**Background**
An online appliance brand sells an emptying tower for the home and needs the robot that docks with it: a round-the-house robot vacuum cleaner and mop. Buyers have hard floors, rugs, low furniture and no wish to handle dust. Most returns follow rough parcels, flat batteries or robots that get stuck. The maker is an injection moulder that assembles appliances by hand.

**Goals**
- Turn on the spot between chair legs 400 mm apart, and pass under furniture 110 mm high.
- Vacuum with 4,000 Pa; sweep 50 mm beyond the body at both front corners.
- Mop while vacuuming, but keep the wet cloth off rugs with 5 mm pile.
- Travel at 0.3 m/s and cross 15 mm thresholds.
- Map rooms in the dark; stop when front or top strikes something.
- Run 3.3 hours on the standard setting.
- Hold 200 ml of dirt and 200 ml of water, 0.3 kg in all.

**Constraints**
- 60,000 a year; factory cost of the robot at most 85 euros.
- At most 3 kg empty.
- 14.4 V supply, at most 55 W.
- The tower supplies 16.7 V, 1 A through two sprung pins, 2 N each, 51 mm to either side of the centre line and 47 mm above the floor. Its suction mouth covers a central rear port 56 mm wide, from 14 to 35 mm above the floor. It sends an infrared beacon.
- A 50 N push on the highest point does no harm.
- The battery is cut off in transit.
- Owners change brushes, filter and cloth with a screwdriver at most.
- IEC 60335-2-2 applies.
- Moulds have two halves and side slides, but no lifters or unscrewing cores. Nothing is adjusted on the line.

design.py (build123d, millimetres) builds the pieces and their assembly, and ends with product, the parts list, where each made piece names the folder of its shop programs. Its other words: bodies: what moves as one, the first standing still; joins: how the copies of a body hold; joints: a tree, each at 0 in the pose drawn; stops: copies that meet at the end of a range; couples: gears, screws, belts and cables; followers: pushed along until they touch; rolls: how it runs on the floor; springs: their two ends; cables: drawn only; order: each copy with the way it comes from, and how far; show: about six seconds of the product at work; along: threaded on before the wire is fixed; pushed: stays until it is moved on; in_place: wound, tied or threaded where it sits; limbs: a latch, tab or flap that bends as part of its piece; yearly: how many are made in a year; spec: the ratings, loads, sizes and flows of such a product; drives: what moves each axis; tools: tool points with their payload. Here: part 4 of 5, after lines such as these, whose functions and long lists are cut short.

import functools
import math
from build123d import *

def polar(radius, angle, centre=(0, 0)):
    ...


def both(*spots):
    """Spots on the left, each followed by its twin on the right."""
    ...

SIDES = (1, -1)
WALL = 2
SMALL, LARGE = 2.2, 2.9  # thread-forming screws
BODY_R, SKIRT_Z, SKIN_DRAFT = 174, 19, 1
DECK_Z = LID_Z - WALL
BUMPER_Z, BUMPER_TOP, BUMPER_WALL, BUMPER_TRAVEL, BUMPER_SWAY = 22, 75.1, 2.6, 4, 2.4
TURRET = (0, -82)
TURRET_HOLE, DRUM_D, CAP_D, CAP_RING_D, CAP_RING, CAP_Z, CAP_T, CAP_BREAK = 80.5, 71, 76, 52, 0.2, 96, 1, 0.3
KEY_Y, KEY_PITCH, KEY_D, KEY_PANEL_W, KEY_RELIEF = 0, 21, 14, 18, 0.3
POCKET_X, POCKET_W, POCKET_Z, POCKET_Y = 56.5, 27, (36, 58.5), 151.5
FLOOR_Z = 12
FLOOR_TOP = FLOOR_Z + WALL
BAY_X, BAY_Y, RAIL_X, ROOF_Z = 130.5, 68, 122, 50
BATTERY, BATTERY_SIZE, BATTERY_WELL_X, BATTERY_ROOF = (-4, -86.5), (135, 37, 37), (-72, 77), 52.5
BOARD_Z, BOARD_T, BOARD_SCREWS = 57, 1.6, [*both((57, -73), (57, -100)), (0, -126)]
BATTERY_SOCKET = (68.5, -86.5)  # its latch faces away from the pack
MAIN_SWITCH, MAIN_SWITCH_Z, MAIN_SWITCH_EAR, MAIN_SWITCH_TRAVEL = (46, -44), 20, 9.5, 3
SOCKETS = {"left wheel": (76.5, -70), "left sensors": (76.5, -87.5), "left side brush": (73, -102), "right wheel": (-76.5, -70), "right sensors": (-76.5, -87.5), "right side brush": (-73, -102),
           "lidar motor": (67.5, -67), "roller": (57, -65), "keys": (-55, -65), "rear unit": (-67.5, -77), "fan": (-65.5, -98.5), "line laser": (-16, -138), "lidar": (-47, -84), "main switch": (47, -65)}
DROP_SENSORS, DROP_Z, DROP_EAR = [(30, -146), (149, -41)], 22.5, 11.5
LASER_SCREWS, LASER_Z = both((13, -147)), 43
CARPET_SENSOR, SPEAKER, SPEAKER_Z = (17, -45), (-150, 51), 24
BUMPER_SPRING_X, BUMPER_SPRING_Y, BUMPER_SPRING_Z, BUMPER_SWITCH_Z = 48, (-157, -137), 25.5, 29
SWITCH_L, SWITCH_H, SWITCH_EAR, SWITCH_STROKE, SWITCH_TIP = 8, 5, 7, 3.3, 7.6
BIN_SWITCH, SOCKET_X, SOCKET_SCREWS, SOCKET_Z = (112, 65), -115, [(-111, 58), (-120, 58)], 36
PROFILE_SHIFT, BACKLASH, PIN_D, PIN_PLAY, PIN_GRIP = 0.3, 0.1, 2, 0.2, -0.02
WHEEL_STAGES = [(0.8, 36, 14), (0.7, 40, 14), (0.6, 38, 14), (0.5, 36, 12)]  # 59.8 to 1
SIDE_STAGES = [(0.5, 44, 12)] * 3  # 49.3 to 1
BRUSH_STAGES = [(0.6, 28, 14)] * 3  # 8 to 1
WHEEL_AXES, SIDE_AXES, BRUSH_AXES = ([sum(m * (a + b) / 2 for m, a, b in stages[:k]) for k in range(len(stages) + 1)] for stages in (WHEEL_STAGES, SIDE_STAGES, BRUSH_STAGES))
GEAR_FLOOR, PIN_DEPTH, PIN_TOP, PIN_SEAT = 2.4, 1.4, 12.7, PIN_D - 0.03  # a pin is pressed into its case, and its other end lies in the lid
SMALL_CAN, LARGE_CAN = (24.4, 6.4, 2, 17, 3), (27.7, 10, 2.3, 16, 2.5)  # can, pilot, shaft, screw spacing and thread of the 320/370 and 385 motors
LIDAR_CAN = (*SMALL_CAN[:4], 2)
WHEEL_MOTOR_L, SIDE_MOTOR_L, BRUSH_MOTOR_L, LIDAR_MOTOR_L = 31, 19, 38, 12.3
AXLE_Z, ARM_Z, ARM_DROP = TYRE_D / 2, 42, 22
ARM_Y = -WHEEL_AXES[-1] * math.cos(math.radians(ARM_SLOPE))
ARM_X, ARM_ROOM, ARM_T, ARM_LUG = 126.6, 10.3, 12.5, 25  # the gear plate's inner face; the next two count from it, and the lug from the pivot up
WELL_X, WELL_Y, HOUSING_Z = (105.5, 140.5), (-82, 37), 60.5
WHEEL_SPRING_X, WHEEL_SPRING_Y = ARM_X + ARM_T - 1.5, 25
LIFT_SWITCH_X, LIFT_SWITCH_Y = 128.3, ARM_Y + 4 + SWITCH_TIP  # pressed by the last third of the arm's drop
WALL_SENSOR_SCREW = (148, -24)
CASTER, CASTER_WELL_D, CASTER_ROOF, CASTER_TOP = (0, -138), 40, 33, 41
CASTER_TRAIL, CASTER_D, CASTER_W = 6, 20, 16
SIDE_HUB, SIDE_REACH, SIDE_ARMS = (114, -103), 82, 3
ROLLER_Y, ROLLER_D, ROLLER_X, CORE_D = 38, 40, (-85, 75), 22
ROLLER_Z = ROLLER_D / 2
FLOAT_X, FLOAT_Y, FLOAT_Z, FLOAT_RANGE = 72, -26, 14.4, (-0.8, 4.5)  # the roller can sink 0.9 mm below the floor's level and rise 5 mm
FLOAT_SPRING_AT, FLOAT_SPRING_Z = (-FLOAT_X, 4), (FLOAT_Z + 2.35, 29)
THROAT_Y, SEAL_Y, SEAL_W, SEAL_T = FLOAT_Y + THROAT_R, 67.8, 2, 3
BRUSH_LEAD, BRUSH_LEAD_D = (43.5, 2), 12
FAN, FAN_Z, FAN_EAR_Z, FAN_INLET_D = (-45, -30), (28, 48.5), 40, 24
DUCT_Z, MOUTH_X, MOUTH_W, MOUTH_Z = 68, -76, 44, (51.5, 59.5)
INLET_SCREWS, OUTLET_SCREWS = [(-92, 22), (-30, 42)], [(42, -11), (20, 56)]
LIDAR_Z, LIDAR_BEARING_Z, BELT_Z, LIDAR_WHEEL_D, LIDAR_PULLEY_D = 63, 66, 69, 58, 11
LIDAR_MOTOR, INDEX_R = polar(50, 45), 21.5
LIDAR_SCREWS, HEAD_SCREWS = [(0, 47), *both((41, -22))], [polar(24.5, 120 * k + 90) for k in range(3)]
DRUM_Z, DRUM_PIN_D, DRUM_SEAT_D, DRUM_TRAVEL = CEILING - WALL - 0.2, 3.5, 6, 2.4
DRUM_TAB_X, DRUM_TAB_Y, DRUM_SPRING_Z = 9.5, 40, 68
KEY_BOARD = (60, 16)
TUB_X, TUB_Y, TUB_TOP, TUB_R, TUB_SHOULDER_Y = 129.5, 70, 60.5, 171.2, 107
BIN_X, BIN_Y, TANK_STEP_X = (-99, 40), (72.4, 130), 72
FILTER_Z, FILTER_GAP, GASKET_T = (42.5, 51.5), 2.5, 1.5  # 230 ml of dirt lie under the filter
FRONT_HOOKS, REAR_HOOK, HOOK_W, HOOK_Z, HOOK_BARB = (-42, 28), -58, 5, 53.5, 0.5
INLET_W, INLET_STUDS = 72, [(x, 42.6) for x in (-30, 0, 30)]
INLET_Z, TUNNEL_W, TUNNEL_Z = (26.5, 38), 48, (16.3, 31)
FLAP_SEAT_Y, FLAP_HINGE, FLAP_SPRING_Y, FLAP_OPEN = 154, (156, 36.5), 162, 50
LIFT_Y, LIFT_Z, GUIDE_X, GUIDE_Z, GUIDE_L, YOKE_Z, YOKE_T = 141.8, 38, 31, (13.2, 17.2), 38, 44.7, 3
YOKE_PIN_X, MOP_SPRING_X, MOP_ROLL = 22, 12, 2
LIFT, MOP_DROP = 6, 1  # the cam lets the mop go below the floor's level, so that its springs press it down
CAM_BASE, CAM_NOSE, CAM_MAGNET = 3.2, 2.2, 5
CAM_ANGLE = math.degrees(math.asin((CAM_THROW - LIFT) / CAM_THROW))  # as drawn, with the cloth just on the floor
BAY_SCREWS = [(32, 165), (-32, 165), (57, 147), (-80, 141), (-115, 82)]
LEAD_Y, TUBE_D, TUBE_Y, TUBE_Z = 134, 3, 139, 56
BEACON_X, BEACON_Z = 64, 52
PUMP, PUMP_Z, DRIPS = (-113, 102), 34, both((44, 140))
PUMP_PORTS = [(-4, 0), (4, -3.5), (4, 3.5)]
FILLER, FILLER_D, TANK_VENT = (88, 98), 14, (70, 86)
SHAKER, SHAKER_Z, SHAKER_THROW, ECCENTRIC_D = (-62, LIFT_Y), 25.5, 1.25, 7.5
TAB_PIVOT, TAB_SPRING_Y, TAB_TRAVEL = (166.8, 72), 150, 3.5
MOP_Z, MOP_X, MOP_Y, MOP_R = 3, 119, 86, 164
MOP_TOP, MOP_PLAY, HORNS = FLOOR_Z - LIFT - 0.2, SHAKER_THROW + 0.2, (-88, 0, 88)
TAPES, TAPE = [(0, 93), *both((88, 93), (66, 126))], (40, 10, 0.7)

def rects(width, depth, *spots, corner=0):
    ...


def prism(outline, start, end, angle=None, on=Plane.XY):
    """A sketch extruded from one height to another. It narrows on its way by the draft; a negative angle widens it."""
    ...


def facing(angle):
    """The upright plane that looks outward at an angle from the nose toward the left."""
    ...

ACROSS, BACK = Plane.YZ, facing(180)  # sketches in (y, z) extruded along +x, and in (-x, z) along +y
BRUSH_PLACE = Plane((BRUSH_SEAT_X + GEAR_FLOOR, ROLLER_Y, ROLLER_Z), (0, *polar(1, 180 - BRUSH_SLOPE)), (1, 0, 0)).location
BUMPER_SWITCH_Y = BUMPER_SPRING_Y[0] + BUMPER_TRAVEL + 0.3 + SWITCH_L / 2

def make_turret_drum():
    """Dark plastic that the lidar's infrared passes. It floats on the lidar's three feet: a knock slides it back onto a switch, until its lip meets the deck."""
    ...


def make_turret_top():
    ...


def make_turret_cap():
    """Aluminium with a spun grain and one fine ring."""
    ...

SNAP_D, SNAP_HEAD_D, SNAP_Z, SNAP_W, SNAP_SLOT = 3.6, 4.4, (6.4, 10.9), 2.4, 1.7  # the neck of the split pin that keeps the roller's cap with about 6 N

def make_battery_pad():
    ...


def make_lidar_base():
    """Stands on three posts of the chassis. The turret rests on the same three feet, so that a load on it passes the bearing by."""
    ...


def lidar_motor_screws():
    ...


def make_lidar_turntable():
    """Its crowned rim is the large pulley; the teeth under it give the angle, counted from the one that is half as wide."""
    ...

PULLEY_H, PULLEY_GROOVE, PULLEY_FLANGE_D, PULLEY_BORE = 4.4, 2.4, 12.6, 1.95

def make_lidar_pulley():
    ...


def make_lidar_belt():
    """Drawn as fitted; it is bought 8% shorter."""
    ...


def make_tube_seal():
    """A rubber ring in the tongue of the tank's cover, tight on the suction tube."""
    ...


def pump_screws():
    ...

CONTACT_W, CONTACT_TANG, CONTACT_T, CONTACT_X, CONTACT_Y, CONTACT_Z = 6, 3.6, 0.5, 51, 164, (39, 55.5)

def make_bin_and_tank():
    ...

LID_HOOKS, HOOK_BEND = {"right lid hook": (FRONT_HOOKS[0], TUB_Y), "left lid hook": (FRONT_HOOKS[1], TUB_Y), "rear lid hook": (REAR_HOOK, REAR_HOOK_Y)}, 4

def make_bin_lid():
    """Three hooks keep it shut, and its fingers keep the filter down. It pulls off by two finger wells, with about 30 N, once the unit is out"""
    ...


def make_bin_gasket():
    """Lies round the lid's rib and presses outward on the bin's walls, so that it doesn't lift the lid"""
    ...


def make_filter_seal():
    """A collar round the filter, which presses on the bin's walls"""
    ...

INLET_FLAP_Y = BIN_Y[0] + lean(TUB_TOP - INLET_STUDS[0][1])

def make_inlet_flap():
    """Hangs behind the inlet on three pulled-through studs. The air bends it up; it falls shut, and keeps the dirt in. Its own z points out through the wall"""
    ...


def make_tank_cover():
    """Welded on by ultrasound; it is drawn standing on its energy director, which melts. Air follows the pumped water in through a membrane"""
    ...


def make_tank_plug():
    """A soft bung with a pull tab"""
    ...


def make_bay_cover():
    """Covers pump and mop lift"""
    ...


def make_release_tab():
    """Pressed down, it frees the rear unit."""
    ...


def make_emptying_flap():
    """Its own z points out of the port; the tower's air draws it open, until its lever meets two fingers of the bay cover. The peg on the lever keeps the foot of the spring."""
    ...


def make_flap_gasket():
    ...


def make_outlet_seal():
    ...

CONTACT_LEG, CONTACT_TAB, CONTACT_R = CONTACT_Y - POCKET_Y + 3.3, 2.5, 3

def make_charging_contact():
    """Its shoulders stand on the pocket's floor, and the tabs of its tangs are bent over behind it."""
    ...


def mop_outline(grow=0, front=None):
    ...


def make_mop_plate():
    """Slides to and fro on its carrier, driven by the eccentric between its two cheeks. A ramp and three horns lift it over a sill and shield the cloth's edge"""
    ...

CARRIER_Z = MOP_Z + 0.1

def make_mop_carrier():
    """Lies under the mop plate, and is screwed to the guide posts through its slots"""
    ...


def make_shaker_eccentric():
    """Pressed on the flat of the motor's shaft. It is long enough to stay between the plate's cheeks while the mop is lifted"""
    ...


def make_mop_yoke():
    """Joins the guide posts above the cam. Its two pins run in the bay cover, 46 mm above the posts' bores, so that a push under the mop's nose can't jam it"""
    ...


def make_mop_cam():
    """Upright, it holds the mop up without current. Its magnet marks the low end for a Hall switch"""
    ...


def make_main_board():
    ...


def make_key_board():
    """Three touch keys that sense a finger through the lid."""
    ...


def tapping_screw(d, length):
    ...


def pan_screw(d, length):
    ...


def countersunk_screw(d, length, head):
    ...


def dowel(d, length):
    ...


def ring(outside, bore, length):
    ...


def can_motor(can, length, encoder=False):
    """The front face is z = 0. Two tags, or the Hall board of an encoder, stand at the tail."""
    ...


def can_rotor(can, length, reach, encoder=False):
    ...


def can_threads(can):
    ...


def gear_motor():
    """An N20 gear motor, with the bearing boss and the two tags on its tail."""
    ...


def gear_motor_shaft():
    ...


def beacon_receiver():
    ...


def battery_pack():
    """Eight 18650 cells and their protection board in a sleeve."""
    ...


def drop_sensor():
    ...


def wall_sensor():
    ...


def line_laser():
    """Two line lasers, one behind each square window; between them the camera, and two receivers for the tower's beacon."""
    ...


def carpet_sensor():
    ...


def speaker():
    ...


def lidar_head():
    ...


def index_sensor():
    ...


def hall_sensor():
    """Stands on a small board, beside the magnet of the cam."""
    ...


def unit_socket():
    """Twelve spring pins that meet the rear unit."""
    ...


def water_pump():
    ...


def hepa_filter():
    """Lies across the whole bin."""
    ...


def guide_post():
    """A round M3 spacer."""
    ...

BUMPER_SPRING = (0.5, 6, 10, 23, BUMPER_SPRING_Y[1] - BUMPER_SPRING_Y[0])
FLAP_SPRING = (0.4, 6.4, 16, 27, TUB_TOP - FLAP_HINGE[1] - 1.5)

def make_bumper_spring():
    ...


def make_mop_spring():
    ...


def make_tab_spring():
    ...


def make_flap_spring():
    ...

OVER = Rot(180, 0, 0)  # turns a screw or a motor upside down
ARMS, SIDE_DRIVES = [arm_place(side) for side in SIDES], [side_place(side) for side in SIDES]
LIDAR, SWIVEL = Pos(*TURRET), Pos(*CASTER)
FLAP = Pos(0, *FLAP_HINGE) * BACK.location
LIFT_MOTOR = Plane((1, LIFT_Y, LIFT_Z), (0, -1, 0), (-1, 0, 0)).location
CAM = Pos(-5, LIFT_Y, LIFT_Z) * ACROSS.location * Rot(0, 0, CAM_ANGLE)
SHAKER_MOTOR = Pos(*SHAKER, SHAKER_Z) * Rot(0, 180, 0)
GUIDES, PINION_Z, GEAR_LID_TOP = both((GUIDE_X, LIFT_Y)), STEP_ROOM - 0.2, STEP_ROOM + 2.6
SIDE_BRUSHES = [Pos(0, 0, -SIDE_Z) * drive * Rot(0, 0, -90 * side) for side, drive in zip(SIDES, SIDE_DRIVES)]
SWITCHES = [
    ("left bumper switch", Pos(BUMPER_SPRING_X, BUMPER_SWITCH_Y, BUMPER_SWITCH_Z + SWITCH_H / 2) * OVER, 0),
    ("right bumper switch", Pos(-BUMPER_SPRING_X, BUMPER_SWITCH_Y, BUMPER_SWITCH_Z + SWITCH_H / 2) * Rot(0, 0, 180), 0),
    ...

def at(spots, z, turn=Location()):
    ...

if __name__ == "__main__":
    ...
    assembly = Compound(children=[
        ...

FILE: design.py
        *[place * tapping_screw(SMALL, 6.5) for place in at(INLET_SCREWS + OUTLET_SCREWS, ROOF_Z + 7)],  # Duct screw
        Pos(MOUTH_X, SEAL_Y, sum(MOUTH_Z) / 2) * BACK.location * make_outlet_seal(),  # Outlet seal-1
        Pos(*BATTERY, FLOOR_Z) * battery_pack(),  # Battery-1
        *[Pos(BATTERY[0] + side * 40, BATTERY[1], BATTERY_ROOF - WALL - 2) * make_battery_pad() for side in SIDES],  # Battery pad
        Pos(0, 0, BOARD_Z) * make_main_board(),  # Main board-1
        *[place * tapping_screw(SMALL, 6.5) for place in at(BOARD_SCREWS, BOARD_Z + BOARD_T)],  # Board screw
        Pos(0, KEY_Y, DECK_Z) * OVER * make_key_board(),  # Key board-1
        *[place * drop_sensor() for place in at(both(*DROP_SENSORS), 0)],  # Drop sensor
        *[place * tapping_screw(SMALL, 6.5) for place in at(both(*[(x, y + DROP_EAR) for x, y in DROP_SENSORS]), DROP_Z + 1.5)],  # Drop sensor screw
        *[Pos(side * WALL_SENSOR_SCREW[0], WALL_SENSOR_SCREW[1], ARM_Z + WALL) * Rot(0, 0, 90 - side * 102) * wall_sensor() for side in SIDES],  # Wall sensor
        *[place * tapping_screw(SMALL, 8) for place in at(both(WALL_SENSOR_SCREW), ARM_Z + 2 * WALL)],  # Wall sensor screw
        Location() * line_laser(),  # Line laser-1
        *[place * tapping_screw(SMALL, 8) for place in at(LASER_SCREWS, LASER_Z + WALL)],  # Laser screw
        Pos(*CARPET_SENSOR, 20) * carpet_sensor(),  # Carpet sensor-1
        Pos(*SPEAKER, SPEAKER_Z - 2.5) * speaker(),  # Speaker-1
        Pos(SOCKET_X, 0, SOCKET_Z) * unit_socket(),  # Unit socket-1
        *[place * tapping_screw(SMALL, 8) for place in at(SOCKET_SCREWS, SOCKET_Z + WALL)],  # Socket screw
        LIDAR * make_lidar_base(),  # Lidar base-1
        *[LIDAR * place * tapping_screw(SMALL, 8) for place in at(LIDAR_SCREWS, LIDAR_Z + 1.8)],  # Lidar screw
        LIDAR * Pos(0, 0, LIDAR_BEARING_Z) * ring(23.8, 20, 7),  # Lidar bearing inner ring-1
        LIDAR * Pos(0, 0, LIDAR_BEARING_Z) * ring(32, 23.8, 7),  # Lidar bearing outer ring-1
        LIDAR * make_lidar_turntable(),  # Lidar turntable-1
        LIDAR * Pos(0, 0, LIDAR_BEARING_Z + 7 + WALL) * lidar_head(),  # Lidar head-1
        *[LIDAR * place * tapping_screw(SMALL, 6.5) for place in at(HEAD_SCREWS, LIDAR_BEARING_Z + 7 + 2 * WALL)],  # Lidar head screw
        LIDAR * Pos(0, 0, LIDAR_Z + 1.8) * ring(15.9, 0, 8),  # Lidar coil-1
        LIDAR * Pos(-INDEX_R, 0, LIDAR_Z + 1.8) * index_sensor(),  # Index sensor-1
        LIDAR * Pos(*LIDAR_MOTOR, LIDAR_Z) * Rot(0, 0, 45) * can_motor(LIDAR_CAN, LIDAR_MOTOR_L),  # Lidar motor-1
        LIDAR * Pos(*LIDAR_MOTOR, LIDAR_Z) * can_rotor(LIDAR_CAN, LIDAR_MOTOR_L, 8.2),  # Lidar motor rotor-1
        *[LIDAR * place * pan_screw(2, 4) for place in at(lidar_motor_screws(), LIDAR_Z + 1.8)],  # Lidar motor screw
        LIDAR * Pos(*LIDAR_MOTOR, BELT_Z + PULLEY_H / 2) * OVER * make_lidar_pulley(),  # Lidar pulley-1
        LIDAR * make_lidar_belt(),  # Lidar belt-1
        LIDAR * make_turret_drum(),  # Turret drum-1
        LIDAR * Pos(-DRUM_TAB_X, DRUM_TAB_Y, DRUM_SPRING_Z) * BACK.location * make_bumper_spring(),  # Turret spring-1
        LIDAR * make_turret_top(),  # Turret top-1
        LIDAR * Pos(0, 0, CAP_Z - CAP_T) * make_turret_cap(),  # Turret cap-1
        Location() * make_bin_and_tank(),  # Bin and tank-1
        Location() * make_bin_lid(),  # Bin lid-1
        Pos(0, 0, TUB_TOP - GASKET_T) * make_bin_gasket(),  # Bin gasket-1
        Pos(0, 0, FILTER_Z[0]) * hepa_filter(),  # HEPA filter-1
        Pos(0, 0, FILTER_Z[1] - 4) * make_filter_seal(),  # Filter seal-1
        Pos(0, INLET_FLAP_Y) * facing(0).location * make_inlet_flap(),  # Inlet flap-1
        Pos(*TANK_VENT, TUB_TOP + WALL) * ring(8, 0, 0.3),  # Tank vent-1
        Pos(TANK_STEP_X + 1.1, TUBE_Y, TUBE_Z) * ACROSS.location * make_tube_seal(),  # Tube seal-1
        Location() * make_tank_cover(),  # Tank cover-1
        Pos(*FILLER, TUB_TOP - 0.4) * make_tank_plug(),  # Tank plug-1
        Location() * make_bay_cover(),  # Bay cover-1
        *[place * countersunk_screw(SMALL, 9.5, 4.4) for place in at(BAY_SCREWS, TUB_TOP + WALL - 0.15)],  # Bay screw
        Location() * make_release_tab(),  # Release tab-1
        Pos(-15, *TAB_PIVOT) * ACROSS.location * dowel(PIN_D, 30),  # Tab pin-1
        Pos(0, TAB_SPRING_Y, TUB_TOP + WALL) * make_tab_spring(),  # Tab spring-1
        FLAP * make_emptying_flap(),  # Emptying flap-1
        FLAP * Pos(0, 0, -2) * make_flap_gasket(),  # Flap gasket-1
        Pos(0, FLAP_SPRING_Y, FLAP_HINGE[1] + 1.5) * make_flap_spring(),  # Flap spring-1
        *[place * make_charging_contact() for place in at(both((CONTACT_X, CONTACT_Y)), sum(CONTACT_Z) / 2, BACK.location)],  # Charging contact
        *[place * beacon_receiver() for place in at(both((BEACON_X, POCKET_Y)), BEACON_Z, BACK.location)],  # Beacon receiver
        Pos(SOCKET_X, TUB_Y, SOCKET_Z + 3) * BACK.location * prism(rects(19.9, 5.9), 0, 5, 0),  # Pad block-1
        Pos(*PUMP, PUMP_Z) * water_pump(),  # Water pump-1
        *[place * tapping_screw(SMALL, 8) for place in at(pump_screws(), PUMP_Z + WALL)],  # Pump screw
        LIFT_MOTOR * gear_motor(),  # Lift motor-1
        LIFT_MOTOR * Rot(0, 0, -CAM_ANGLE) * gear_motor_shaft(),  # Lift motor shaft-1
        CAM * make_mop_cam(),  # Mop cam-1
        CAM * Pos(CAM_MAGNET) * dowel(2, 3),  # Cam magnet-1
        Pos(-7.5, LIFT_Y + 6, TUNNEL_Z[1] + WALL) * hall_sensor(),  # Lift end switch-1
        Location() * make_mop_plate(),  # Mop plate-1
        *[place * prism(rects(*TAPE[:2], corner=1), 0, TAPE[2]) for place in at(TAPES, MOP_Z)],  # Hook tape
        Location() * prism(mop_outline(2, MOP_Y + 0.3), 0, MOP_Z),  # Mop cloth-1
        Location() * make_mop_carrier(),  # Mop carrier-1
        *[place * ring(9, 3.2, 0.8) for place in at(GUIDES, MOP_TOP + 0.1)],  # Mop washer
        *[place * guide_post() for place in at(GUIDES, YOKE_Z - GUIDE_L)],  # Guide post
        *[place * countersunk_screw(3, 10, 6.72) for place in at(GUIDES, CARRIER_Z + 0.14, OVER)],  # Mop plate screw
        *[place * make_mop_spring() for place in at(both((MOP_SPRING_X, LIFT_Y)), YOKE_Z + YOKE_T)],  # Mop spring
        Location() * make_mop_yoke(),  # Mop yoke-1
        *[place * pan_screw(3, 8) for place in at(GUIDES, YOKE_Z + YOKE_T)],  # Yoke screw
        SHAKER_MOTOR * gear_motor(),  # Shaker motor-1
        SHAKER_MOTOR * gear_motor_shaft(),  # Shaker motor shaft-1
        Pos(*SHAKER, FLOOR_Z + 0.5) * make_shaker_eccentric(),  # Shaker eccentric-1
    ])


# The product

BLACK, GRAPHITE, SMOKE, GREY, WHITE = "#1c1c1e plastic", "#3a3a3d plastic", "#0c0c0e plastic", "#77777b plastic", "white plastic"
ACETAL, STEEL = "acetal (POM)", "steel"
RUN_Z, POLES = 70.3, [(1, "red rubber"), (-1, "black rubber")]
HARNESS, THREE_LEADS = "grey rubber", [*POLES, (0, "white rubber")]
WITH_SIGNALS = [*[(1.2, *pole) for pole in POLES], (1.6, 0, HARNESS)]
HANDS = [(1, "left", 1), (2, "right", -1)]  # copy, name and side
UP, DOWN, LEFT, RIGHT, AHEAD, BEHIND = [0, 0, 1], [0, 0, -1], [1, 0, 0], [-1, 0, 0], [0, -1, 0], [0, 1, 0]


def made(material, finish, *names, folder=None, **words):
    return {name: {"folder": folder or name.lower().replace(" ", "_"), "material": material, "finish": finish, **words} for name in names}


def bought(title, *names, **words):
    return {name: {"bought": title, **words} for name in names}


def unit(title, material, finish, grams, name, **words):
    return bought(title, name, material=material, finish=finish, grams=grams, **words)


def motor(title, can, grams, name):
    return unit(title, STEEL, "zinc steel", grams, name, threads=can_threads(can)) | bought(title, f"{name} rotor", material=STEEL, finish=STEEL)


def copies(name, count, group=1):
    """The copies of a piece; with a group, those of the first or the second module."""
    return [f"{name}-{(group - 1) * count + k + 1}" for k in range(count)]


def first(*names, copy=1):
    return [f"{name}-{copy}" for name in names]


def spot(place, *local):
    return [round(v, 3) for v in (place * Pos(*local)).position]


def hinge(name, on, where, axis, **words):
    return {"name": name, "type": "hinge", "on": on, "moves": name, "at": list(where), "axis": axis, **words}


def slide(name, on, where, axis, low, high, **words):
    return {**hinge(name, on, where, axis, **words), "type": "slide", "range": [low, high]}


def put(what, way, travel=40, **words):
    return {"put": what, "from": way, "travel": travel, **words}


def group(name, *steps):
    return {"group": name, "steps": [{"put": steps[0]}, *steps[1:]]}


def gear_train(output, on, place, axis, stages, axes, shafts):
    """Bodies, hinges and couples from a driven shaft back to its motor. shafts: the copies on each, its gear first."""
    names = [output, *[f"{output} gear {k}" for k in range(len(stages) - 1, 0, -1)], f"{output} rotor"]
    return (dict(zip(names, shafts)), [hinge(name, on, spot(place, x, 0, 0), axis) for name, x in zip(names, axes)],
            [{"follows": names[k + 1], "drive": names[k], "ratio": -wheel / pinion, "between": [shafts[k + 1][0], shafts[k][0]]} for k, (_, wheel, pinion) in enumerate(stages)])


TRAINS = [
    *[gear_train(f"{hand} wheel", f"{hand} arm", ARMS[n - 1], LEFT, WHEEL_STAGES, WHEEL_AXES,
                 [first(*names, copy=n) for names in (["Wheel output gear", "Wheel hub", "Tyre", "Wheel screw"], ["Third wheel gear"], ["Second wheel gear"], ["First wheel gear"], ["Wheel pinion", "Wheel motor rotor"])]) for n, hand, _ in HANDS],
    *[gear_train(f"{hand} side brush", "chassis", SIDE_DRIVES[n - 1], [0, 0, -side], SIDE_STAGES, SIDE_AXES,
                 [first("Side output gear", "Side brush", "Side brush screw", copy=n) + copies("Bristle tuft", SIDE_ARMS, n), *[first(*names, copy=n) for names in (["Second side gear"], ["First side gear"], ["Side pinion", "Side motor rotor"])]]) for n, hand, side in HANDS],
    gear_train("roller", "brush frame", BRUSH_PLACE, LEFT, BRUSH_STAGES, BRUSH_AXES,
               [first("Brush output gear", "Roller core", "Roller drive end", "Roller idle end") + first("Roller blade") + copies("Bristle row", 2), ["Second brush gear-1", "Brush gear bush-2"], ["First brush gear-1", "Brush gear bush-1"], first("Brush pinion", "Brush motor rotor")]),
]


def wheel_module(n, hand, side):
    outward, inward, one = [side, 0, 0], [-side, 0, 0], lambda *names: first(*names, copy=n)
    return [group(f"{hand} gear case", one("Wheel gear plate"), put(one("Wheel bush"), outward, 10), put(one("Wheel motor", "Wheel motor rotor"), inward), put(copies("Wheel motor screw", 2, n), outward, 10),
                  put(one("Wheel pinion"), outward, 10), put(copies("Wheel gear pin", 3, n), outward, 10), put(one("First wheel gear", "Third wheel gear"), outward, 20), put(one("Second wheel gear"), outward, 20),
                  put(one("Wheel output gear"), outward), put(first(f"{hand.title()} wheel arm"), outward, 20), put(copies("Arm screw", 3, n), inward, 15)),
            group(f"{hand} wheel", one("Wheel hub"), put(one("Tyre"), inward, 20)),
            group(f"{hand} wheel arm", [f"@{hand} gear case"], put([f"@{hand} wheel"], inward, 20), put(one("Wheel screw"), inward, 15))]


def side_drive(n, hand):
    one = lambda *names: first(*names, copy=n)
    return [group(f"{hand} side motor", one("Side gear lid"), put(one("Side motor", "Side motor rotor"), UP, 15), put(copies("Side motor screw", 2, n), DOWN, 10), put(one("Side pinion"), DOWN, 10)),
            group(f"{hand} side drive", one("Side gear case"), put(copies("Side gear pin", 2, n), UP, 15), put(one("Side output gear"), UP, 30), put(one("Side output pin"), UP, 15),
                  put(one("Second side gear"), UP, 15), put(one("First side gear"), UP, 15), put([f"@{hand} side motor"], UP, 15), put(one("Side lid screw"), UP, 15)),
            group(f"{hand} side brush", one("Side brush"), *[put([tuft], spot(Rot(SIDE_BRUSHES[n - 1].orientation), *polar(1, 360 / SIDE_ARMS * k), -0.27), 15) for k, tuft in enumerate(copies("Bristle tuft", SIDE_ARMS, n))])]


def cable(d, finish, *corners, on="chassis", end=None, carried=3):
    """A lead along straight runs, with a bend at each corner. Its last points ride on the body at its end."""
    corners = [Vector(corner) for corner in corners]
    ways = [(b - a).normalized() for a, b in zip(corners, corners[1:])]
    points = [(corners[0], ways[0])]
    for corner, before, after in zip(corners[1:], ways, ways[1:]):
        back = 3.3 * d * math.tan(math.radians(before.get_angle(after)) / 2)
        points += [(corner - before * back, before), (corner + after * back, after)]
    points.append((corners[-1], ways[-1]))
    return {"d": d, "finish": finish, "through": [[end if end and k >= len(points) - carried else on, [round(v, 2) for v in point], [round(v, 3) for v in way]] for k, (point, way) in enumerate(points)]}


def lead(d, finish, socket, *corners, pin=(0, 0), height=RUN_Z, **words):
    """Rises from a socket of the main board and runs under the deck; a corner without a height lies in that run."""
    x, y = SOCKETS[socket][0] + pin[0], SOCKETS[socket][1] + pin[1]
    return cable(d, finish, (x, y, BOARD_Z + BOARD_T), (x, y, height), *[(*corner, height)[:3] for corner in corners], **words)


def down_to(x, y, z):
    return (x, y), (x, y, z)


def battery_lead(pole, finish):
    """Hangs in a loop, so that the pack comes out before it is unplugged."""
    (x, y), out, low = BATTERY_SOCKET, BATTERY[1] - 12 - 1.5 * pole, 17 - 1.5 * pole
    return cable(1.3, finish, (BATTERY[0] + BATTERY_SIZE[0] / 2, out, 40), (x, out, 40), (x, out, low), (x, y + 3 * pole + 5, low), (x, y + 3 * pole, 44), (x, y + 3 * pole, BOARD_Z))


def roller_lead(pole, finish):
    """Its plug passes the hole in the well's roof. A loop above that lets the frame hang out of the well."""
    tag = spot(BRUSH_PLACE, BRUSH_AXES[3], 9 * pole, -GEAR_FLOOR - BRUSH_MOTOR_L - 1.3)
    return lead(1.2, finish, "roller", (58 + pole, -40), (88 + pole, -30), (88 + pole, 14 + pole), (60, 14 + pole), *down_to(tag[0], BRUSH_LEAD[1] + 2 * pole, ROOF_Z - 3), tag, pin=(pole, 0), end="brush frame", carried=1)


def lidar_lead(pin, x):
    """A flat lead from the socket beside the lidar, under its base and up through a hole."""
    (start, y), low = SOCKETS["lidar"], LIDAR_Z - 1
    return lead(0.8, HARNESS, "lidar", *down_to(start + 7, y + pin, low), (x, TURRET[1], low), (x, TURRET[1], LIDAR_Z + 1.8), pin=(0, pin), height=69)


def round_catch(z):
    """A tube's way behind the catch of the bin's lid."""
    return [(REAR_HOOK + x, LEAD_Y + y, z) for x, y in ((-17, 0), (-8, 4.2), (7, 4.2), (16, 0))]


def unit_lead(d, finish, x, z, *corners, **words):
    """From the pad block along the bin's walls."""
    return cable(d, finish, (SOCKET_X + x, TUB_Y + 5, SOCKET_Z + 3), (SOCKET_X + x, TUB_Y + 9, SOCKET_Z + 3), (BIN_X[0] - 4, TUB_Y + 22, z), (BIN_X[0] - 4, BIN_Y[1] - 10, z), (BIN_X[0] + 11, LEAD_Y, z), *corners, on="rear unit", **words)


def tube(port, z, *corners):
    x, y = PUMP[0] + port[0], PUMP[1] + port[1]
    return cable(TUBE_D, "clear", (x, y, PUMP_Z + 11), (x, y, z), (BIN_X[0] - 4, BIN_Y[1] - 8, z), (BIN_X[0] + 10, LEAD_Y + 1, z), *corners, on="rear unit")


def outward(angle):
    return [*[round(v, 4) for v in polar(1, angle - 90)], 0]


product = {
    "name": "Robot vacuum and mop",
    "yearly": 60000,
    "pieces": {
        **made("PC-ABS V0", BLACK, "Chassis", "Bottom cover"),
        **made("ABS", "#2a2a2c plastic", "Upper shell", "Bumper strip"),
        **made("ABS V0", "#2a2a2c plastic", "Bin and tank"),  # it carries the charging contacts
        **made("ABS", "#464443 plastic", "Lid plate", "Release tab"),
        **made("PC-ABS", GRAPHITE, "Bumper"),
        **made("PC", "#5c5d60 plastic", "Front band", "Front lens"),
        **made("PC", SMOKE, "Side window", "Turret drum", "Turret top"),
        **made("aluminium 5052-H32", "aluminium", "Turret cap"),
        **made("ABS", BLACK, "Left wheel housing", "Right wheel housing", "Wheel gear plate", "Side gear lid", "Brush frame", "Brush gear lid",
               "Inlet floor", "Inlet duct", "Outlet duct", "Lidar base", "Lidar turntable", "Bay cover", "Emptying flap"),
        **made("ABS V0", BLACK, "Tank cover"),
        **made("ABS", GREY, "Wheel hub", "Brush guard", "Roller core", "Roller drive end", "Bin lid", "Mop plate"),
        **made(ACETAL, BLACK, "Side gear case"),
        **made(ACETAL, WHITE, "Wheel pinion", "Side pinion", folder="motor_pinion"),
        **made(ACETAL, WHITE, "First side gear", "Second side gear", folder="side_gear"),
        # Along each train acetal meshes with PA6; teeth, pins and journals get PTFE grease before a case is shut
        **made(ACETAL, WHITE, "First brush gear"),
        **made("PA6", WHITE, "Second brush gear", folder="brush_gear"),
        **made(ACETAL, WHITE, "Second wheel gear", "Wheel output gear", "Brush output gear", "Roller cap", "Mop yoke", "Mop carrier", "Shaker eccentric"),
        **made("PA6", WHITE, "First wheel gear", "Third wheel gear", "Side output gear", "Brush pinion", "Mop cam"),
        **made("PA6", BLACK, "Left wheel arm", "Right wheel arm", "Brush gear case", "Roller idle end", "Caster fork", "Caster roller"),
        **made("TPU", "black rubber", "Tyre", "Side brush", "Roller blade"),
        **made("silicone", "black rubber", "Tank plug", "Inlet flap"),
        **made("rubber EPDM", "black rubber", "Guard lip", "Fan mount", "Flap gasket", "Tube seal"),
        **made("foam", "black foam", "Throat seal", "Fan seal", "Outlet seal", "Battery pad", "Bin gasket", "Filter seal"),
        **made("cold-heading steel C10C", "zinc steel", "Caster stem"),
        **made("brass C360", "brass", "Lidar pulley"),
        **made("phosphor bronze", "nickel", "Charging contact", set=True),
        **made("stainless steel 304", "stainless steel", "Wheel spring", "Bumper spring", "Mop spring", "Tab spring", "Flap spring", "Float spring"),
        **made("stainless steel 304", "stainless steel", "Turret spring", folder="bumper_spring"),
        **made("FR4", "green", "Main board", "Key board"),
        **bought("TAPPING 2.9x9.5", "Shell screw", "Housing screw", "Wheel screw"),
        **bought("TAPPING 2.9x13", "Side drive screw"),
        **bought("TAPPING 2.2x6.5", "Bumper screw", "Fan screw", "Strip screw", "Brush case screw", "Duct screw", "Board screw", "Drop sensor screw", "Lidar head screw", "Main switch screw"),
        **bought("TAPPING 2.2x8", "Cover screw", "Side brush screw", "Wall sensor screw", "Laser screw", "Socket screw", "Lidar screw", "Side lid screw", "Pump screw"),
        **bought("TAPPING 2.2x9.5", "Switch screw", "Arm screw", "Brush lid screw"),
        **unit("countersunk thread-forming screw 2.2 x 9.5", STEEL, "zinc steel", 0.25, "Bay screw", threads=[{"male": True, "d": SMALL, "pitch": -1, "from": [0, 0, -1.1], "to": [0, 0, -9.5]}]),
        # All machine screws come with a locking patch; thread-forming screws lock themselves
        **bought("ISO7045 M3x6", "Wheel motor screw", "Side motor screw"),
        **bought("ISO7045 M3x8", "Yoke screw"),
        **bought("ISO7045 M2.5x5", "Brush motor screw"),
        **bought("ISO7045 M2x4", "Lidar motor screw"),
        **bought("ISO10642 M3x10", "Mop plate screw", material="stainless steel 304", finish="stainless steel"),
        **unit("DIN 9021 large washer M3, stainless", "stainless steel 304", "stainless steel", 0.35, "Mop washer"),
        **bought("ISO2338 2x14", "Wheel gear pin", "Side gear pin", "Brush gear pin"),
        **bought("ISO2338 2x12", "Side output pin", "Brush output pin"),
        **unit("knurled pin 2 x 30", "stainless steel 304", "stainless steel", 0.7, "Tab pin"),
        **unit("knurled pin 3 x 24", "stainless steel 304", "stainless steel", 1.3, "Caster axle"),
        **bought("DIN6799 3.2", "Caster clip"),
        **bought("MAGNET 2x3", "Cam magnet"),
        **bought("BEARING 6804", "Lidar bearing inner ring", "Lidar bearing outer ring"),
        **bought("DIN 9021 large washer M2.5", "Fan washer", material=STEEL, finish="zinc steel", grams=0.28),
        **unit("wide washer 2.7 x 12 x 0.8", STEEL, "zinc steel", 0.67, "Bumper washer"),
        **unit("sintered bronze bush 8 x 11 x 6", "sintered bronze", "bronze", 1.8, "Wheel bush"),
        **unit("oil-filled sintered bronze bush 2 x 4 x 6", "sintered bronze", "bronze", 0.4, "Brush gear bush"),
        **unit("oil-filled sintered bronze bush 12 x 14 x 4", "sintered bronze", "bronze", 1.1, "Roller bush"),
        **unit("round stainless spacer M3, 5 x 38", "stainless steel 304", "stainless steel", 5, "Guide post", threads=[{"male": False, "d": 3, "pitch": 0.5, "from": [0, 0, a], "to": [0, 0, b]} for a, b in ((0, 8), (GUIDE_L, GUIDE_L - 8))]),
        **motor("DC motor 370, 12 V 5 W 5,600 rpm, knurled shaft, with Hall encoder", SMALL_CAN, 52, "Wheel motor"),
        **motor("DC motor 320, 12 V 1.2 W 7,500 rpm, knurled shaft", SMALL_CAN, 28, "Side motor"),
        **motor("DC motor 385, 14.4 V 11 W 10,000 rpm, knurled shaft", LARGE_CAN, 70, "Brush motor"),
        **motor("DC motor 300, 5 V 0.3 W 2,400 rpm, knurled shaft", LIDAR_CAN, 20, "Lidar motor"),
        **unit("brushless fan motor 14.4 V 30 W 4,000 Pa, with driver", "PC-ABS", BLACK, 100, "Fan"),
        **unit("brushless fan motor 14.4 V 30 W 4,000 Pa, with driver", "PC-ABS", WHITE, 35, "Fan impeller"),
        **unit("gear motor N20, 12 V 0.8 W, 298 to 1", STEEL, "brass", 9, "Lift motor"),
        **unit("gear motor N20, 12 V 0.8 W, 298 to 1", STEEL, STEEL, 1, "Lift motor shaft"),
        **unit("gear motor N20, 5 V 1 W, 30 to 1", STEEL, "brass", 9, "Shaker motor"),
        **unit("gear motor N20, 5 V 1 W, 30 to 1", STEEL, STEEL, 1, "Shaker motor shaft"),
        **unit("micro water pump 5 V 0.8 W", "PP", WHITE, 14, "Water pump"),
        **unit("lithium-ion battery pack 14.4 V 5,200 mAh, with protection board and thermistor", "PVC", "blue plastic", 390, "Battery"),
        **unit("detector switch 30 V 0.1 A", "PA6", BLACK, 0.5, "Switch"),
        **unit("detector switch 30 V 0.1 A", "PA6", WHITE, 0.05, "Switch plunger"),
        **unit("slide switch 30 V 0.5 A, with detent", STEEL, "zinc steel", 1.5, "Main switch"),
        **unit("slide switch 30 V 0.5 A, with detent", "PA6", BLACK, 0.1, "Main switch knob"),
        **unit("infrared receiver 38 kHz, 3.3 V", "PC", SMOKE, 0.3, "Beacon receiver"),
        **unit("infrared drop sensor 3.3 V", "PC", SMOKE, 2, "Drop sensor"),
        **unit("infrared wall sensor 3.3 V", "PC", SMOKE, 2, "Wall sensor"),
        **unit("line laser module with camera and two beacon receivers, 5 V 0.6 W", "PC", SMOKE, 16, "Line laser"),
        **unit("ultrasonic carpet sensor 300 kHz", "aluminium", "aluminium", 2, "Carpet sensor"),
        **unit("speaker 20 mm, 8 ohm 1 W", STEEL, BLACK, 3, "Speaker"),
        **unit("laser ranging head with receiving coil, 0.8 W", "PC", BLACK, 26, "Lidar head"),
        **unit("wireless power coil with optical receiver, 5 V 1 W", "copper", "copper", 4, "Lidar coil"),
        **unit("slotted optical sensor 3.3 V", "PC", BLACK, 0.3, "Index sensor"),
        **unit("Hall switch 3.3 V", "PA6", BLACK, 0.2, "Lift end switch"),
        **unit("flat rubber belt 2 x 0.8", "rubber", "black rubber", 0.5, "Lidar belt"),
        **unit("spring pin connector, 12 ways, 2 A", "PA6", BLACK, 2.5, "Unit socket"),
        **unit("contact pad connector, 12 ways, 2 A", "PA6", BLACK, 1.2, "Pad block"),
        **unit("pleated HEPA filter 134 x 53 x 9, with mesh pre-screen", "paper", "white", 16, "HEPA filter"),
        **unit("self-adhesive vent membrane, 8 mm", "polyester", "white", 0.02, "Tank vent"),
        **unit("self-adhesive hook tape 40 x 10", "PA6", BLACK, 0.2, "Hook tape"),
        **unit("microfibre mop cloth with loop backing", "fabric", "grey cloth", 14, "Mop cloth"),
        **unit("tuft of nylon bristles", "nylon bristles", BLACK, 0.2, "Bristle tuft"),
        **unit("row of stapled tufts of nylon bristles", "nylon bristles", GREY, 1.5, "Bristle row"),
    },

    "bodies": {
        "chassis": first("Chassis"),
        "bumper": first("Bumper", "Bumper strip", "Front band") + copies("Front lens", 2) + copies("Side window", 2) + copies("Strip screw", 6),
        **{name: [f"Switch plunger-{k + 1}"] for k, (name, _, _) in enumerate(SWITCHES)},
        **{f"{hand} arm": first(f"{hand.title()} wheel arm") + first("Wheel gear plate", "Wheel bush", "Wheel motor", copy=n) + copies("Arm screw", 3, n) + copies("Wheel gear pin", 3, n) + copies("Wheel motor screw", 2, n) for n, hand, _ in HANDS},
        "caster": first("Caster fork", "Caster stem", "Caster clip", "Caster axle"),
        "caster roller": first("Caster roller"),
        "brush frame": first("Brush frame", "Roller bush", "Brush guard", "Guard lip", "Brush gear case", "Brush gear lid", "Brush output pin", "Brush motor", "Roller cap") + [copy for name in ("Brush case screw", "Brush lid screw", "Brush gear pin", "Brush motor screw") for copy in copies(name, 2)],
        **{name: members for bodies, _, _ in TRAINS for name, members in bodies.items()},
        "fan": first("Fan impeller"),
        "lidar": first("Lidar turntable", "Lidar bearing outer ring", "Lidar head") + copies("Lidar head screw", 3),
        "lidar rotor": first("Lidar motor rotor", "Lidar pulley"),
        "turret": first("Turret drum", "Turret top", "Turret cap"),
        "main switch": first("Main switch knob"),
        "rear unit": first("Bin and tank", "Tank cover", "Tank plug", "Tube seal", "Bay cover", "Tab pin", "Pad block", "Water pump", "Lift motor", "Shaker motor", "Lift end switch", "HEPA filter", "Filter seal", "Inlet flap", "Tank vent", "Tab spring", "Flap spring") + copies("Beacon receiver", 2) + copies("Bay screw", 5) + copies("Charging contact", 2) + copies("Pump screw", 2) + copies("Mop spring", 2),
        "bin lid": first("Bin lid", "Bin gasket"),
        "release tab": first("Release tab"),
        "flap": first("Emptying flap", "Flap gasket"),
        "mop cam": first("Mop cam", "Lift motor shaft", "Cam magnet"),
        "mop": first("Mop carrier", "Mop yoke") + [copy for name in ("Guide post", "Mop washer", "Mop plate screw", "Yoke screw") for copy in copies(name, 2)],
        "mop plate": first("Mop plate") + copies("Hook tape", len(TAPES)),
        "mop cloth": first("Mop cloth"),
        "shaker": first("Shaker eccentric", "Shaker motor shaft"),
    },
    "joins": [
        *[[f"{a}-1", f"{b}-1", how] for a, b, how in (
            ("Lid plate", "Upper shell", "glue"), ("Key board", "Upper shell", "glue"), ("Front band", "Bumper", "glue"), ("Turret top", "Turret drum", "weld"), ("Turret cap", "Turret top", "glue"),
            ("Caster stem", "Caster fork", "press"), ("Caster axle", "Caster fork", "press"), ("Caster clip", "Caster stem", "snap"),
            ("Throat seal", "Chassis", "glue"), ("Roller bush", "Brush gear case", "press"), ("Roller blade", "Roller core", "overmould"), ("Brush guard", "Brush frame", "snap"), ("Guard lip", "Brush guard", "glue"), ("Brush pinion", "Brush motor rotor", "press"),
            ("Roller drive end", "Roller core", "glue"), ("Roller idle end", "Roller core", "glue"),
            ("Fan seal", "Fan", "glue"), ("Inlet floor", "Inlet duct", "weld"), ("Outlet seal", "Inlet duct", "glue"), ("Carpet sensor", "Chassis", "glue"), ("Speaker", "Chassis", "glue"),
            ("Lidar bearing inner ring", "Lidar base", "glue"), ("Lidar bearing outer ring", "Lidar turntable", "glue"), ("Lidar coil", "Lidar base", "glue"), ("Index sensor", "Lidar base", "glue"), ("Lidar pulley", "Lidar motor rotor", "press"),
            ("Bin gasket", "Bin lid", "glue"), ("Filter seal", "HEPA filter", "glue"), ("Tank vent", "Tank cover", "glue"),
            ("Tank cover", "Bin and tank", "weld"), ("Tank plug", "Tank cover", "press"), ("Tube seal", "Tank cover", "press"), ("Inlet flap", "Bin and tank", "snap"), ("Tab pin", "Bay cover", "press"), ("Flap gasket", "Emptying flap", "glue"), ("Pad block", "Bin and tank", "glue"), ("Lift end switch", "Bin and tank", "glue"),
            ("Mop cam", "Lift motor shaft", "press"), ("Cam magnet", "Mop cam", "glue"), ("Shaker eccentric", "Shaker motor shaft", "press"))],
        *[[f"{a}-{n}", f"{b}-{n}", how] for n in (1, 2) for a, b, how in (("Wheel bush", "Wheel gear plate", "press"), ("Wheel pinion", "Wheel motor rotor", "press"), ("Side pinion", "Side motor rotor", "press"), ("Tyre", "Wheel hub", "overmould"))],
        *[[copy, f"{b}-1", how] for a, count, b, how in (("Front lens", 2, "Front band", "glue"), ("Side window", 2, "Bumper", "glue"), ("Bristle row", 2, "Roller core", "press"), ("Brush gear pin", 2, "Brush gear case", "press"), ("Beacon receiver", 2, "Bin and tank", "glue"),
                                                         ("Battery pad", 2, "Chassis", "glue"), ("Hook tape", len(TAPES), "Mop plate", "glue")) for copy in copies(a, count)],
        *[[pin, f"{b}-{n}", "press"] for n in (1, 2) for a, count, b in (("Wheel gear pin", 3, "Wheel gear plate"), ("Side gear pin", 2, "Side gear case")) for pin in copies(a, count, n)],
        *[[f"Brush gear bush-{n}", f"{name} brush gear-1", "press"] for n, name in ((1, "First"), (2, "Second"))],
        *[[copy, "Bin and tank-1", "stake"] for copy in copies("Charging contact", 2)],
        *[[f"Side brush-{n}", tuft, "overmould"] for n in (1, 2) for tuft in copies("Bristle tuft", SIDE_ARMS, n)],
    ],
    "joints": [
        slide("bumper", "chassis", (0, -BODY_R, BUMPER_Z), BEHIND, 0, BUMPER_TRAVEL),  # it also gives sideways and swings, within its diamond slots
        slide("turret", "chassis", (*TURRET, DRUM_Z), BEHIND, 0, DRUM_TRAVEL),
        slide("main switch", "chassis", (*MAIN_SWITCH, FLOOR_TOP), RIGHT, 0, MAIN_SWITCH_TRAVEL, holds_by=first("Main switch knob", "Main switch")),
        *[slide(name, "chassis", spot(place), spot(Rot(place.orientation), 0, -1, 0), -pressed, SWITCH_STROKE - pressed) for name, place, pressed in SWITCHES],
        *[hinge(f"{hand} arm", "chassis", (side * ARM_X, ARM_Y, ARM_Z), RIGHT, range=[0, ARM_DROP], lifted=True) for _, hand, side in HANDS],
        hinge("caster", "chassis", (*CASTER, CASTER_ROOF), UP),
        hinge("caster roller", "caster", spot(SWIVEL, 0, CASTER_TRAIL, CASTER_D / 2), LEFT),
        hinge("brush frame", "chassis", (0, FLOAT_Y, FLOAT_Z), LEFT, range=list(FLOAT_RANGE), holds_by="load", lifted=True),
        *[joint for _, joints, _ in TRAINS for joint in joints],
        hinge("fan", "chassis", (*FAN, FAN_EAR_Z), DOWN),
        hinge("lidar", "chassis", (*TURRET, BELT_Z), UP),
        hinge("lidar rotor", "chassis", spot(LIDAR, *LIDAR_MOTOR, BELT_Z), UP),
        slide("rear unit", "chassis", (0, TUB_Y, FLOOR_Z), BEHIND, 0, 110, comes_out=True, after={"release tab": TAB_TRAVEL}),
        slide("bin lid", "rear unit", (0, sum(BIN_Y) / 2, TUB_TOP), UP, 0, 20, comes_out=True, holds_by=first("Bin lid", "Bin and tank"), after={"release tab": TAB_TRAVEL, "rear unit": 110, **dict.fromkeys(LID_HOOKS, HOOK_BEND)}),
        hinge("release tab", "rear unit", (0, *TAB_PIVOT), LEFT, range=[0, TAB_TRAVEL]),
        hinge("flap", "rear unit", (0, *FLAP_HINGE), LEFT, range=[0, FLAP_OPEN]),
        hinge("mop cam", "rear unit", (0, LIFT_Y, LIFT_Z), LEFT, range=[-CAM_ANGLE / 2, 90 - CAM_ANGLE], lifted=True),
        slide("mop", "rear unit", (0, LIFT_Y, MOP_Z), UP, -MOP_DROP, LIFT),
        slide("mop plate", "mop", (0, LIFT_Y, MOP_Z), LEFT, -SHAKER_THROW, SHAKER_THROW),
        slide("mop cloth", "mop plate", (0, LIFT_Y, MOP_Z), DOWN, 0, 20, loose=True),  # it peels off the hook tape
        hinge("shaker", "rear unit", (*SHAKER, SHAKER_Z), UP),
    ],
    "stops": [
        *[{"joint": "bumper", "at": end, "between": first("Bumper strip", "Chassis")} for end in (0, BUMPER_TRAVEL)],
        *[{"joint": f"{hand} arm", "at": end, "between": first(f"{hand.title()} wheel arm", f"{hand.title()} wheel housing")} for _, hand, _ in HANDS for end in (0, ARM_DROP)],
        {"joint": "brush frame", "at": FLOAT_RANGE[0], "between": first("Brush frame", "Bottom cover")},
        {"joint": "rear unit", "at": 0, "between": first("Bin and tank", "Chassis")},
        {"joint": "bin lid", "at": 0, "between": first("Bin lid", "Bin and tank")},
        {"joint": "release tab", "at": TAB_TRAVEL, "between": first("Release tab", "Bay cover")},
        {"joint": "flap", "at": 0, "between": first("Flap gasket", "Bin and tank")},
        {"joint": "flap", "at": FLAP_OPEN, "between": first("Emptying flap", "Bay cover")},
        {"joint": "turret", "at": 0, "between": first("Turret drum", "Lidar base")},
        {"joint": "turret", "at": DRUM_TRAVEL, "between": first("Turret drum", "Upper shell")},
    ],
    "couples": [
        *[couple for _, _, couples in TRAINS for couple in couples],
        {"follows": "lidar rotor", "drive": "lidar", "between": first("Lidar pulley", "Lidar turntable"), "belt": "Lidar belt-1"},
    ],
    "followers": [
        {"joint": "mop", "between": first("Mop yoke", "Mop cam"), "toward": -1},
        {"joint": "mop plate", "between": first("Mop plate", "Shaker eccentric"), "pushed": True},
        *[{"joint": name, "between": [f"Switch plunger-{k + 1}", f"{presser}-1"], "toward": -1} for k, ((name, _, _), presser) in enumerate(zip(SWITCHES, ("Bumper strip", "Bumper strip", "Left wheel arm", "Right wheel arm", "Bin and tank", "Turret drum")))],
    ],
    "limbs": [
        {"name": "inlet flap", "of": "Inlet flap-1", "box": [[-INLET_W, INLET_Z[0] - 3, -2], [INLET_W, INLET_Z[1] + 1.5, 1]], "at": [0, INLET_FLAP_Y + 0.3, INLET_Z[1] + 1.5], "axis": LEFT, "range": [0, 70]},
        *[{"name": name, "of": "Bin lid-1", "box": [[x - HOOK_W, face - 2, HOOK_Z - 3], [x + HOOK_W, face + 1, TUB_TOP - 0.1]], "at": [x, face - 0.8, TUB_TOP], "axis": RIGHT, "range": [0, HOOK_BEND]} for name, (x, face) in LID_HOOKS.items()],
        *[{"name": name, "of": "Roller idle end-1", "box": [[min(0, 4 * side), -4, SNAP_Z[0] + 0.1], [max(0, 4 * side), 4, SNAP_Z[1] + 3]], "at": [ROLLER_X[0] - SNAP_Z[0], ROLLER_Y, ROLLER_Z + 1.3 * side], "axis": [0, -side, 0], "range": [0, 5]} for name, side in (("upper snap", 1), ("lower snap", -1))],
    ],
    "rolls": {"along": AHEAD, "wheels": [["left wheel", "Tyre-1"], ["right wheel", "Tyre-2"], ["caster roller", "Caster roller-1"]]},
    "springs": [
        *[{"copy": f"Wheel spring-{n}", "from": [f"{hand} arm", [side * WHEEL_SPRING_X, ARM_Y + 3.6, ARM_Z + ARM_LUG]], "to": ["chassis", [side * WHEEL_SPRING_X, WHEEL_SPRING_Y, ARM_Z + ARM_LUG]]} for n, hand, side in HANDS],
        *[{"copy": f"Bumper spring-{n}", "from": ["bumper", [side * BUMPER_SPRING_X, BUMPER_SPRING_Y[0], BUMPER_SPRING_Z]], "to": ["chassis", [side * BUMPER_SPRING_X, BUMPER_SPRING_Y[1], BUMPER_SPRING_Z]]} for n, _, side in HANDS],
        *[{"copy": f"Mop spring-{n}", "from": ["mop", [side * MOP_SPRING_X, LIFT_Y, YOKE_Z + YOKE_T]], "to": ["rear unit", [side * MOP_SPRING_X, LIFT_Y, TUB_TOP]]} for n, _, side in HANDS],
        {"copy": "Turret spring-1", "from": ["turret", spot(LIDAR, -DRUM_TAB_X, DRUM_TAB_Y, DRUM_SPRING_Z)], "to": ["chassis", spot(LIDAR, -DRUM_TAB_X, DRUM_TAB_Y + BUMPER_SPRING[4], DRUM_SPRING_Z)]},
        {"copy": "Float spring-1", "from": ["brush frame", [*FLOAT_SPRING_AT, FLOAT_SPRING_Z[0]]], "to": ["chassis", [*FLOAT_SPRING_AT, FLOAT_SPRING_Z[1]]]},
        {"copy": "Tab spring-1", "from": ["rear unit", [0, TAB_SPRING_Y, TUB_TOP + WALL]], "to": ["release tab", [0, TAB_SPRING_Y, DECK_Z]]},
        {"copy": "Flap spring-1", "from": ["flap", [0, FLAP_SPRING_Y, TUB_TOP - FLAP_SPRING[4]]], "to": ["rear unit", [0, FLAP_SPRING_Y, TUB_TOP]]},
    ],
    # Rails
    #   16.7 V, 1 A from the tower, which holds current and voltage: contacts, pad block, rear unit's lead and fuse. Through a diode it feeds the 5 V converter, so that the controller
    #   wakes even if the pack has cut off; a resistor trickles such a pack, and the charge switch (two MOSFETs back to back) then passes the full current through a measuring shunt.
    #   14.4 V, 2.5 A (3.8 A at the 55 W limit) from the battery, through its protection board, the main fuse and a MOSFET that the main switch under the robot works. It is shipped switched off.
    #   5 V, 1.5 A from a step-down converter, which the controller holds on and drops when the pack runs low; the tower or the main switch starts it. 3.3 V, 0.6 A from a regulator behind it.
    # Loads
    #   14.4 V: wheel motors, roller motor and mop lift on a DRV8870 bridge each; side motors on a low-side MOSFET and a resettable fuse each; the fan has its own driver and takes a PWM line.
    #   The two side drives are alike; the right one's socket has its poles the other way round, so that both brushes sweep inward.
    #   The bridges limit the wheels to 0.85 A and the roller to 2.2 A, which keeps a stall within what the gear teeth bear.
    #   The controller reads the shunts of the roller and of both side motors, and stops a jammed brush within a second; the encoders show a stalled wheel.
    #   It also measures the battery's current at a shunt, and slows the fan, then the roller, so that the whole robot takes 55 W at most.
    #   5 V: lidar motor, pump and shaker on a low-side MOSFET each; lidar coil and line laser behind a load switch; speaker driver.
    #   3.3 V: controller, and the Linux module that maps; wheel encoders (in the wheel leads); drop, wall and carpet sensors and the switches (in the two sensor harnesses);
    #   index sensor and turret switch (in the lidar's lead); beacon receivers (in the leads of line laser and rear unit); lift end switch and keys.
    #   There is no stop button: a lift, bumper, turret or bin switch, a drop sensor or a touch key makes the controller shut all drivers, and the main switch cuts their supply.
    "cables": [
        *[battery_lead(pole, finish) for pole, finish in THREE_LEADS],
        *[wire for n, hand, side in HANDS for wire in (
            *[lead(d, finish, f"{hand} wheel", *down_to(*spot(ARMS[n - 1], WHEEL_AXES[4] - 9.5 + pole, -6.5 * side, -GEAR_FLOOR - WHEEL_MOTOR_L - 4.6 + pole)), pin=(0, 4 * pole), end=f"{hand} arm", carried=1) for d, pole, finish in WITH_SIGNALS],
            *[lead(1, finish, f"{hand} side brush", *down_to(*spot(SIDE_DRIVES[n - 1], SIDE_AXES[3], 9 * pole, GEAR_LID_TOP + SIDE_MOTOR_L + 2)), pin=(pole, 0)) for pole, finish in POLES],
            lead(1.4, HARNESS, f"{hand} sensors", *down_to(side * LIFT_SWITCH_X, LIFT_SWITCH_Y + 2, HOUSING_Z + SWITCH_H), pin=(0, 0.6)),
            lead(1.6, HARNESS, f"{hand} sensors", (side * 147, -71), *down_to(side * (WALL_SENSOR_SCREW[0] + 8), WALL_SENSOR_SCREW[1] - 2, ARM_Z + WALL + 11), pin=(0, 3)),
            lead(1.6, HARNESS, f"{hand} sensors", (side * 145, -74), *down_to(side * DROP_SENSORS[1][0], DROP_SENSORS[1][1] + 3, DROP_Z + 4.5), pin=(0, 1.8)),
            lead(1.6, HARNESS, f"{hand} sensors", (side * 52, -130), *down_to(side * (DROP_SENSORS[0][0] + 2), DROP_SENSORS[0][1] + 3, DROP_Z + 4.5), pin=(0, -3)),
            lead(1.4, HARNESS, f"{hand} sensors", *down_to(side * BUMPER_SPRING_X, -134, BUMPER_SWITCH_Z + 2.5), (side * BUMPER_SPRING_X, BUMPER_SWITCH_Y + SWITCH_L / 2, BUMPER_SWITCH_Z + 2.5), pin=(0, -5)))],
        *[roller_lead(pole, finish) for pole, finish in POLES],
        *[lead(1, finish, "lidar motor", *down_to(55, -48 + pole, 42), (*tag[:2], 42), tag, pin=(0, pole)) for pole, finish in POLES for tag in [spot(LIDAR, *polar(9, 45 + 90 * pole, LIDAR_MOTOR), LIDAR_Z - LIDAR_MOTOR_L - 2)]],
        *[lidar_lead(pin, x) for pin, x in ((1, 0), (-1, -INDEX_R))],
        lead(0.8, HARNESS, "lidar", (-47, -50), (-22, -15), (-2, -15), (DRUM_TAB_X, -23), spot(LIDAR, DRUM_TAB_X, DRUM_TAB_Y + SWITCH_TIP + SWITCH_L / 2, LIDAR_Z + 5), pin=(0, 3)),
        *[lead(0.8, finish, "main switch", (53 + pole, -62, 67), *[(53 + pole, -56, z) for z in (67, 30)], *[(MAIN_SWITCH[0] + 2 * pole, MAIN_SWITCH[1], z) for z in (30, MAIN_SWITCH_Z + 1)], pin=(0.6 * pole, 0), height=67) for pole, finish in POLES],
        lead(2, HARNESS, "line laser", *down_to(SOCKETS["line laser"][0], -153, LASER_Z + 12), height=66.5),
        *[lead(d, finish, "fan", *down_to(-81, -47 + 1.5 * pole, 22), (*polar(16, 205 - 6 * pole, FAN), 22), pin=(0, 2.5 * pole)) for d, pole, finish in WITH_SIGNALS],
        lead(1.2, HARNESS, "keys", (-55, -20), (-75, -20), (-75, 22), (-48, 22), (-48, KEY_Y), *down_to(4 - KEY_BOARD[0] / 2, KEY_Y, DECK_Z - 1)),  # with 90 mm to spare: it is drawn up through the deck, and plugged in outside
        lead(1.4, HARNESS, "left sensors", (100.5, -50), (100.5, 45), *down_to(BIN_SWITCH[0], BIN_SWITCH[1] - 2, SOCKET_Z + SWITCH_H), pin=(0, 4.4)),
        lead(1.4, HARNESS, "left sensors", *down_to(60, -40, 30), (*CARPET_SENSOR, 30), (*CARPET_SENSOR, 21.5), pin=(0, 5.6)),
        *[lead(0.8, finish, "right sensors", (-100.5 + pole / 2, -50), (-100.5 + pole / 2, 45), *down_to(*polar(9.3, 10 * pole, SPEAKER), SPEAKER_Z + 1.5), pin=(0, 5 + 0.6 * pole)) for pole, finish in POLES],
        *[lead(d, finish, "rear unit", (-94 + 2 * pole, -40), (-94 + 2 * pole, 40 + pole), *down_to(SOCKET_X + 3 * pole, 65, SOCKET_Z + 6), pin=(0, 3 * pole), height=70) for d, pole, finish in WITH_SIGNALS],
        *[cable(0.8, finish, (SOCKET_X + 6, TUB_Y + 5, SOCKET_Z + 2 + pole), (SOCKET_X + 9, TUB_Y + 16, PUMP_Z - 5 + pole), (*polar(6, -45, PUMP), PUMP_Z - 8 + pole), on="rear unit") for pole, finish in POLES],
        *[unit_lead(0.8, finish, 9, 42 + pole / 2, (26.7, LEAD_Y, 42 + pole / 2), (26.7, LIFT_Y + 4 * pole, LIFT_Z)) for pole, finish in POLES],
        *[unit_lead(0.6, finish, 8, 44 + 0.7 * pole, (-18, LEAD_Y, 44 + 0.7 * pole), *[(x, LIFT_Y + 6, LIFT_Z - 1 + 0.7 * pole) for x in (-18, -9)]) for pole, finish in THREE_LEADS],
        *[unit_lead(0.6, finish, 7, 40.4 + 0.4 * pole, (-76 + pole, LEAD_Y, 40.4 + 0.4 * pole), *[(x, SHAKER[1] + pole, SHAKER_Z + 28) for x in (-73, SHAKER[0] + 4 * pole - 2)], (SHAKER[0] + 4 * pole, SHAKER[1], SHAKER_Z + 25.3)) for pole, finish in POLES],
        *[unit_lead(1, HARNESS, 6 + side / 2, 49 + side / 2, (side * BEACON_X - 10, LEAD_Y, 49 + side / 2), (side * (BEACON_X + 5), LEAD_Y + 4, BEACON_Z - 2), (side * (BEACON_X + 5), POCKET_Y - 5, BEACON_Z), (side * BEACON_X, POCKET_Y - 3, BEACON_Z)) for side in SIDES],
        *[unit_lead(1.1, finish, 5 + side, 46.6 + 0.6 * side, (side * CONTACT_X - 10, LEAD_Y, 46.6 + 0.6 * side), (side * CONTACT_X, LEAD_Y + 3.2, CONTACT_Z[1] - 2.5), (side * CONTACT_X, CONTACT_Y - CONTACT_LEG, CONTACT_Z[1] - 2.5)) for side, finish in POLES],
        tube(PUMP_PORTS[0], TUBE_Z, *round_catch(TUBE_Z), (46, LEAD_Y, TUBE_Z), (64, TUBE_Y, TUBE_Z), (TANK_STEP_X + 14, TUBE_Y, TUBE_Z), (TANK_STEP_X + 14, TUBE_Y, FLOOR_TOP + 0.5)),
        tube(PUMP_PORTS[1], TUBE_Z + 3, *round_catch(TUBE_Z + 3), (DRIPS[0][0] - 16, LEAD_Y, TUBE_Z + 3), *[(*DRIPS[0], z) for z in (TUBE_Z + 3, FLOOR_TOP + 6)]),
        tube(PUMP_PORTS[2], TUBE_Z + 3, (REAR_HOOK - 18, LEAD_Y, TUBE_Z + 3), (REAR_HOOK - 6, DRIPS[1][1] + 1.5, TUBE_Z + 3), *[(*DRIPS[1], z) for z in (TUBE_Z + 3, FLOOR_TOP + 6)]),
    ],
    "drives": [
        *[{"joint": f"{hand} wheel", "by": first("Wheel motor", "Wheel motor rotor", copy=n), "rated": 0.35, "peak": 0.7, "speed": 500} for n, hand, _ in HANDS],
        *[{"joint": f"{hand} side brush", "by": first("Side motor", "Side motor rotor", copy=n), "rated": 0.05, "peak": 0.15, "speed": 900} for n, hand, _ in HANDS],
        {"joint": "roller", "by": first("Brush motor", "Brush motor rotor"), "rated": 0.06, "peak": 0.19, "speed": 7200},
        {"joint": "lidar", "by": first("Lidar motor", "Lidar motor rotor"), "rated": 0.004, "peak": 0.01, "speed": 1800},
        {"joint": "fan", "by": first("Fan", "Fan impeller"), "rated": 0.01, "peak": 0.02, "speed": 120000},
        {"joint": "mop cam", "by": first("Lift motor", "Lift motor shaft"), "rated": 0.15, "peak": 0.3, "speed": 90},
        {"joint": "shaker", "by": first("Shaker motor", "Shaker motor shaft"), "rated": 0.007, "peak": 0.03, "speed": 5400},
    ],
    "tools": [{"on": "Bin and tank-1", "at": [0, sum(BIN_Y) / 2, 35], "payload_kg": 0.3}],  # a full tank and bin
    "order": [
        *[step for n, hand, side in HANDS for step in wheel_module(n, hand, side) + side_drive(n, hand)],
        group("caster", first("Caster fork"), put(first("Caster stem"), DOWN, 30), put(first("Caster roller"), DOWN, 25), put(first("Caster axle"), LEFT, 30)),
        *[group(f"{name.lower()} brush gear", first(f"{name} brush gear"), put([f"Brush gear bush-{n}"], RIGHT, 10)) for n, name in ((1, "First"), (2, "Second"))],
        group("brush drive", first("Brush gear case"), put(first("Roller bush"), LEFT, 20), put(first("Brush motor", "Brush motor rotor"), RIGHT, 20), put(copies("Brush motor screw", 2), LEFT, 20), put(first("Brush pinion"), LEFT, 10), put(copies("Brush gear pin", 2), LEFT, 15),
              put(first("Brush output gear"), LEFT, 20), put(first("Brush output pin"), LEFT, 15), put(["@second brush gear"], LEFT, 15), put(["@first brush gear"], LEFT, 15), put(first("Brush gear lid"), LEFT, 15), put(copies("Brush lid screw", 2), LEFT, 15)),
        group("brush frame", first("Brush frame"), put(["@brush drive"], LEFT, 50), put(copies("Brush case screw", 2), LEFT, 20)),
        group("roller", first("Roller core"), {"put": first("Roller blade"), "in_place": "poured"}, put(["Bristle row-1"], AHEAD, 10), put(["Bristle row-2"], BEHIND, 10),
              put(first("Roller drive end"), LEFT, 15), put(first("Roller idle end"), RIGHT, 15), put(first("Roller cap"), RIGHT, 15)),
        group("guard", first("Brush guard"), put(first("Guard lip"), DOWN, 10)),
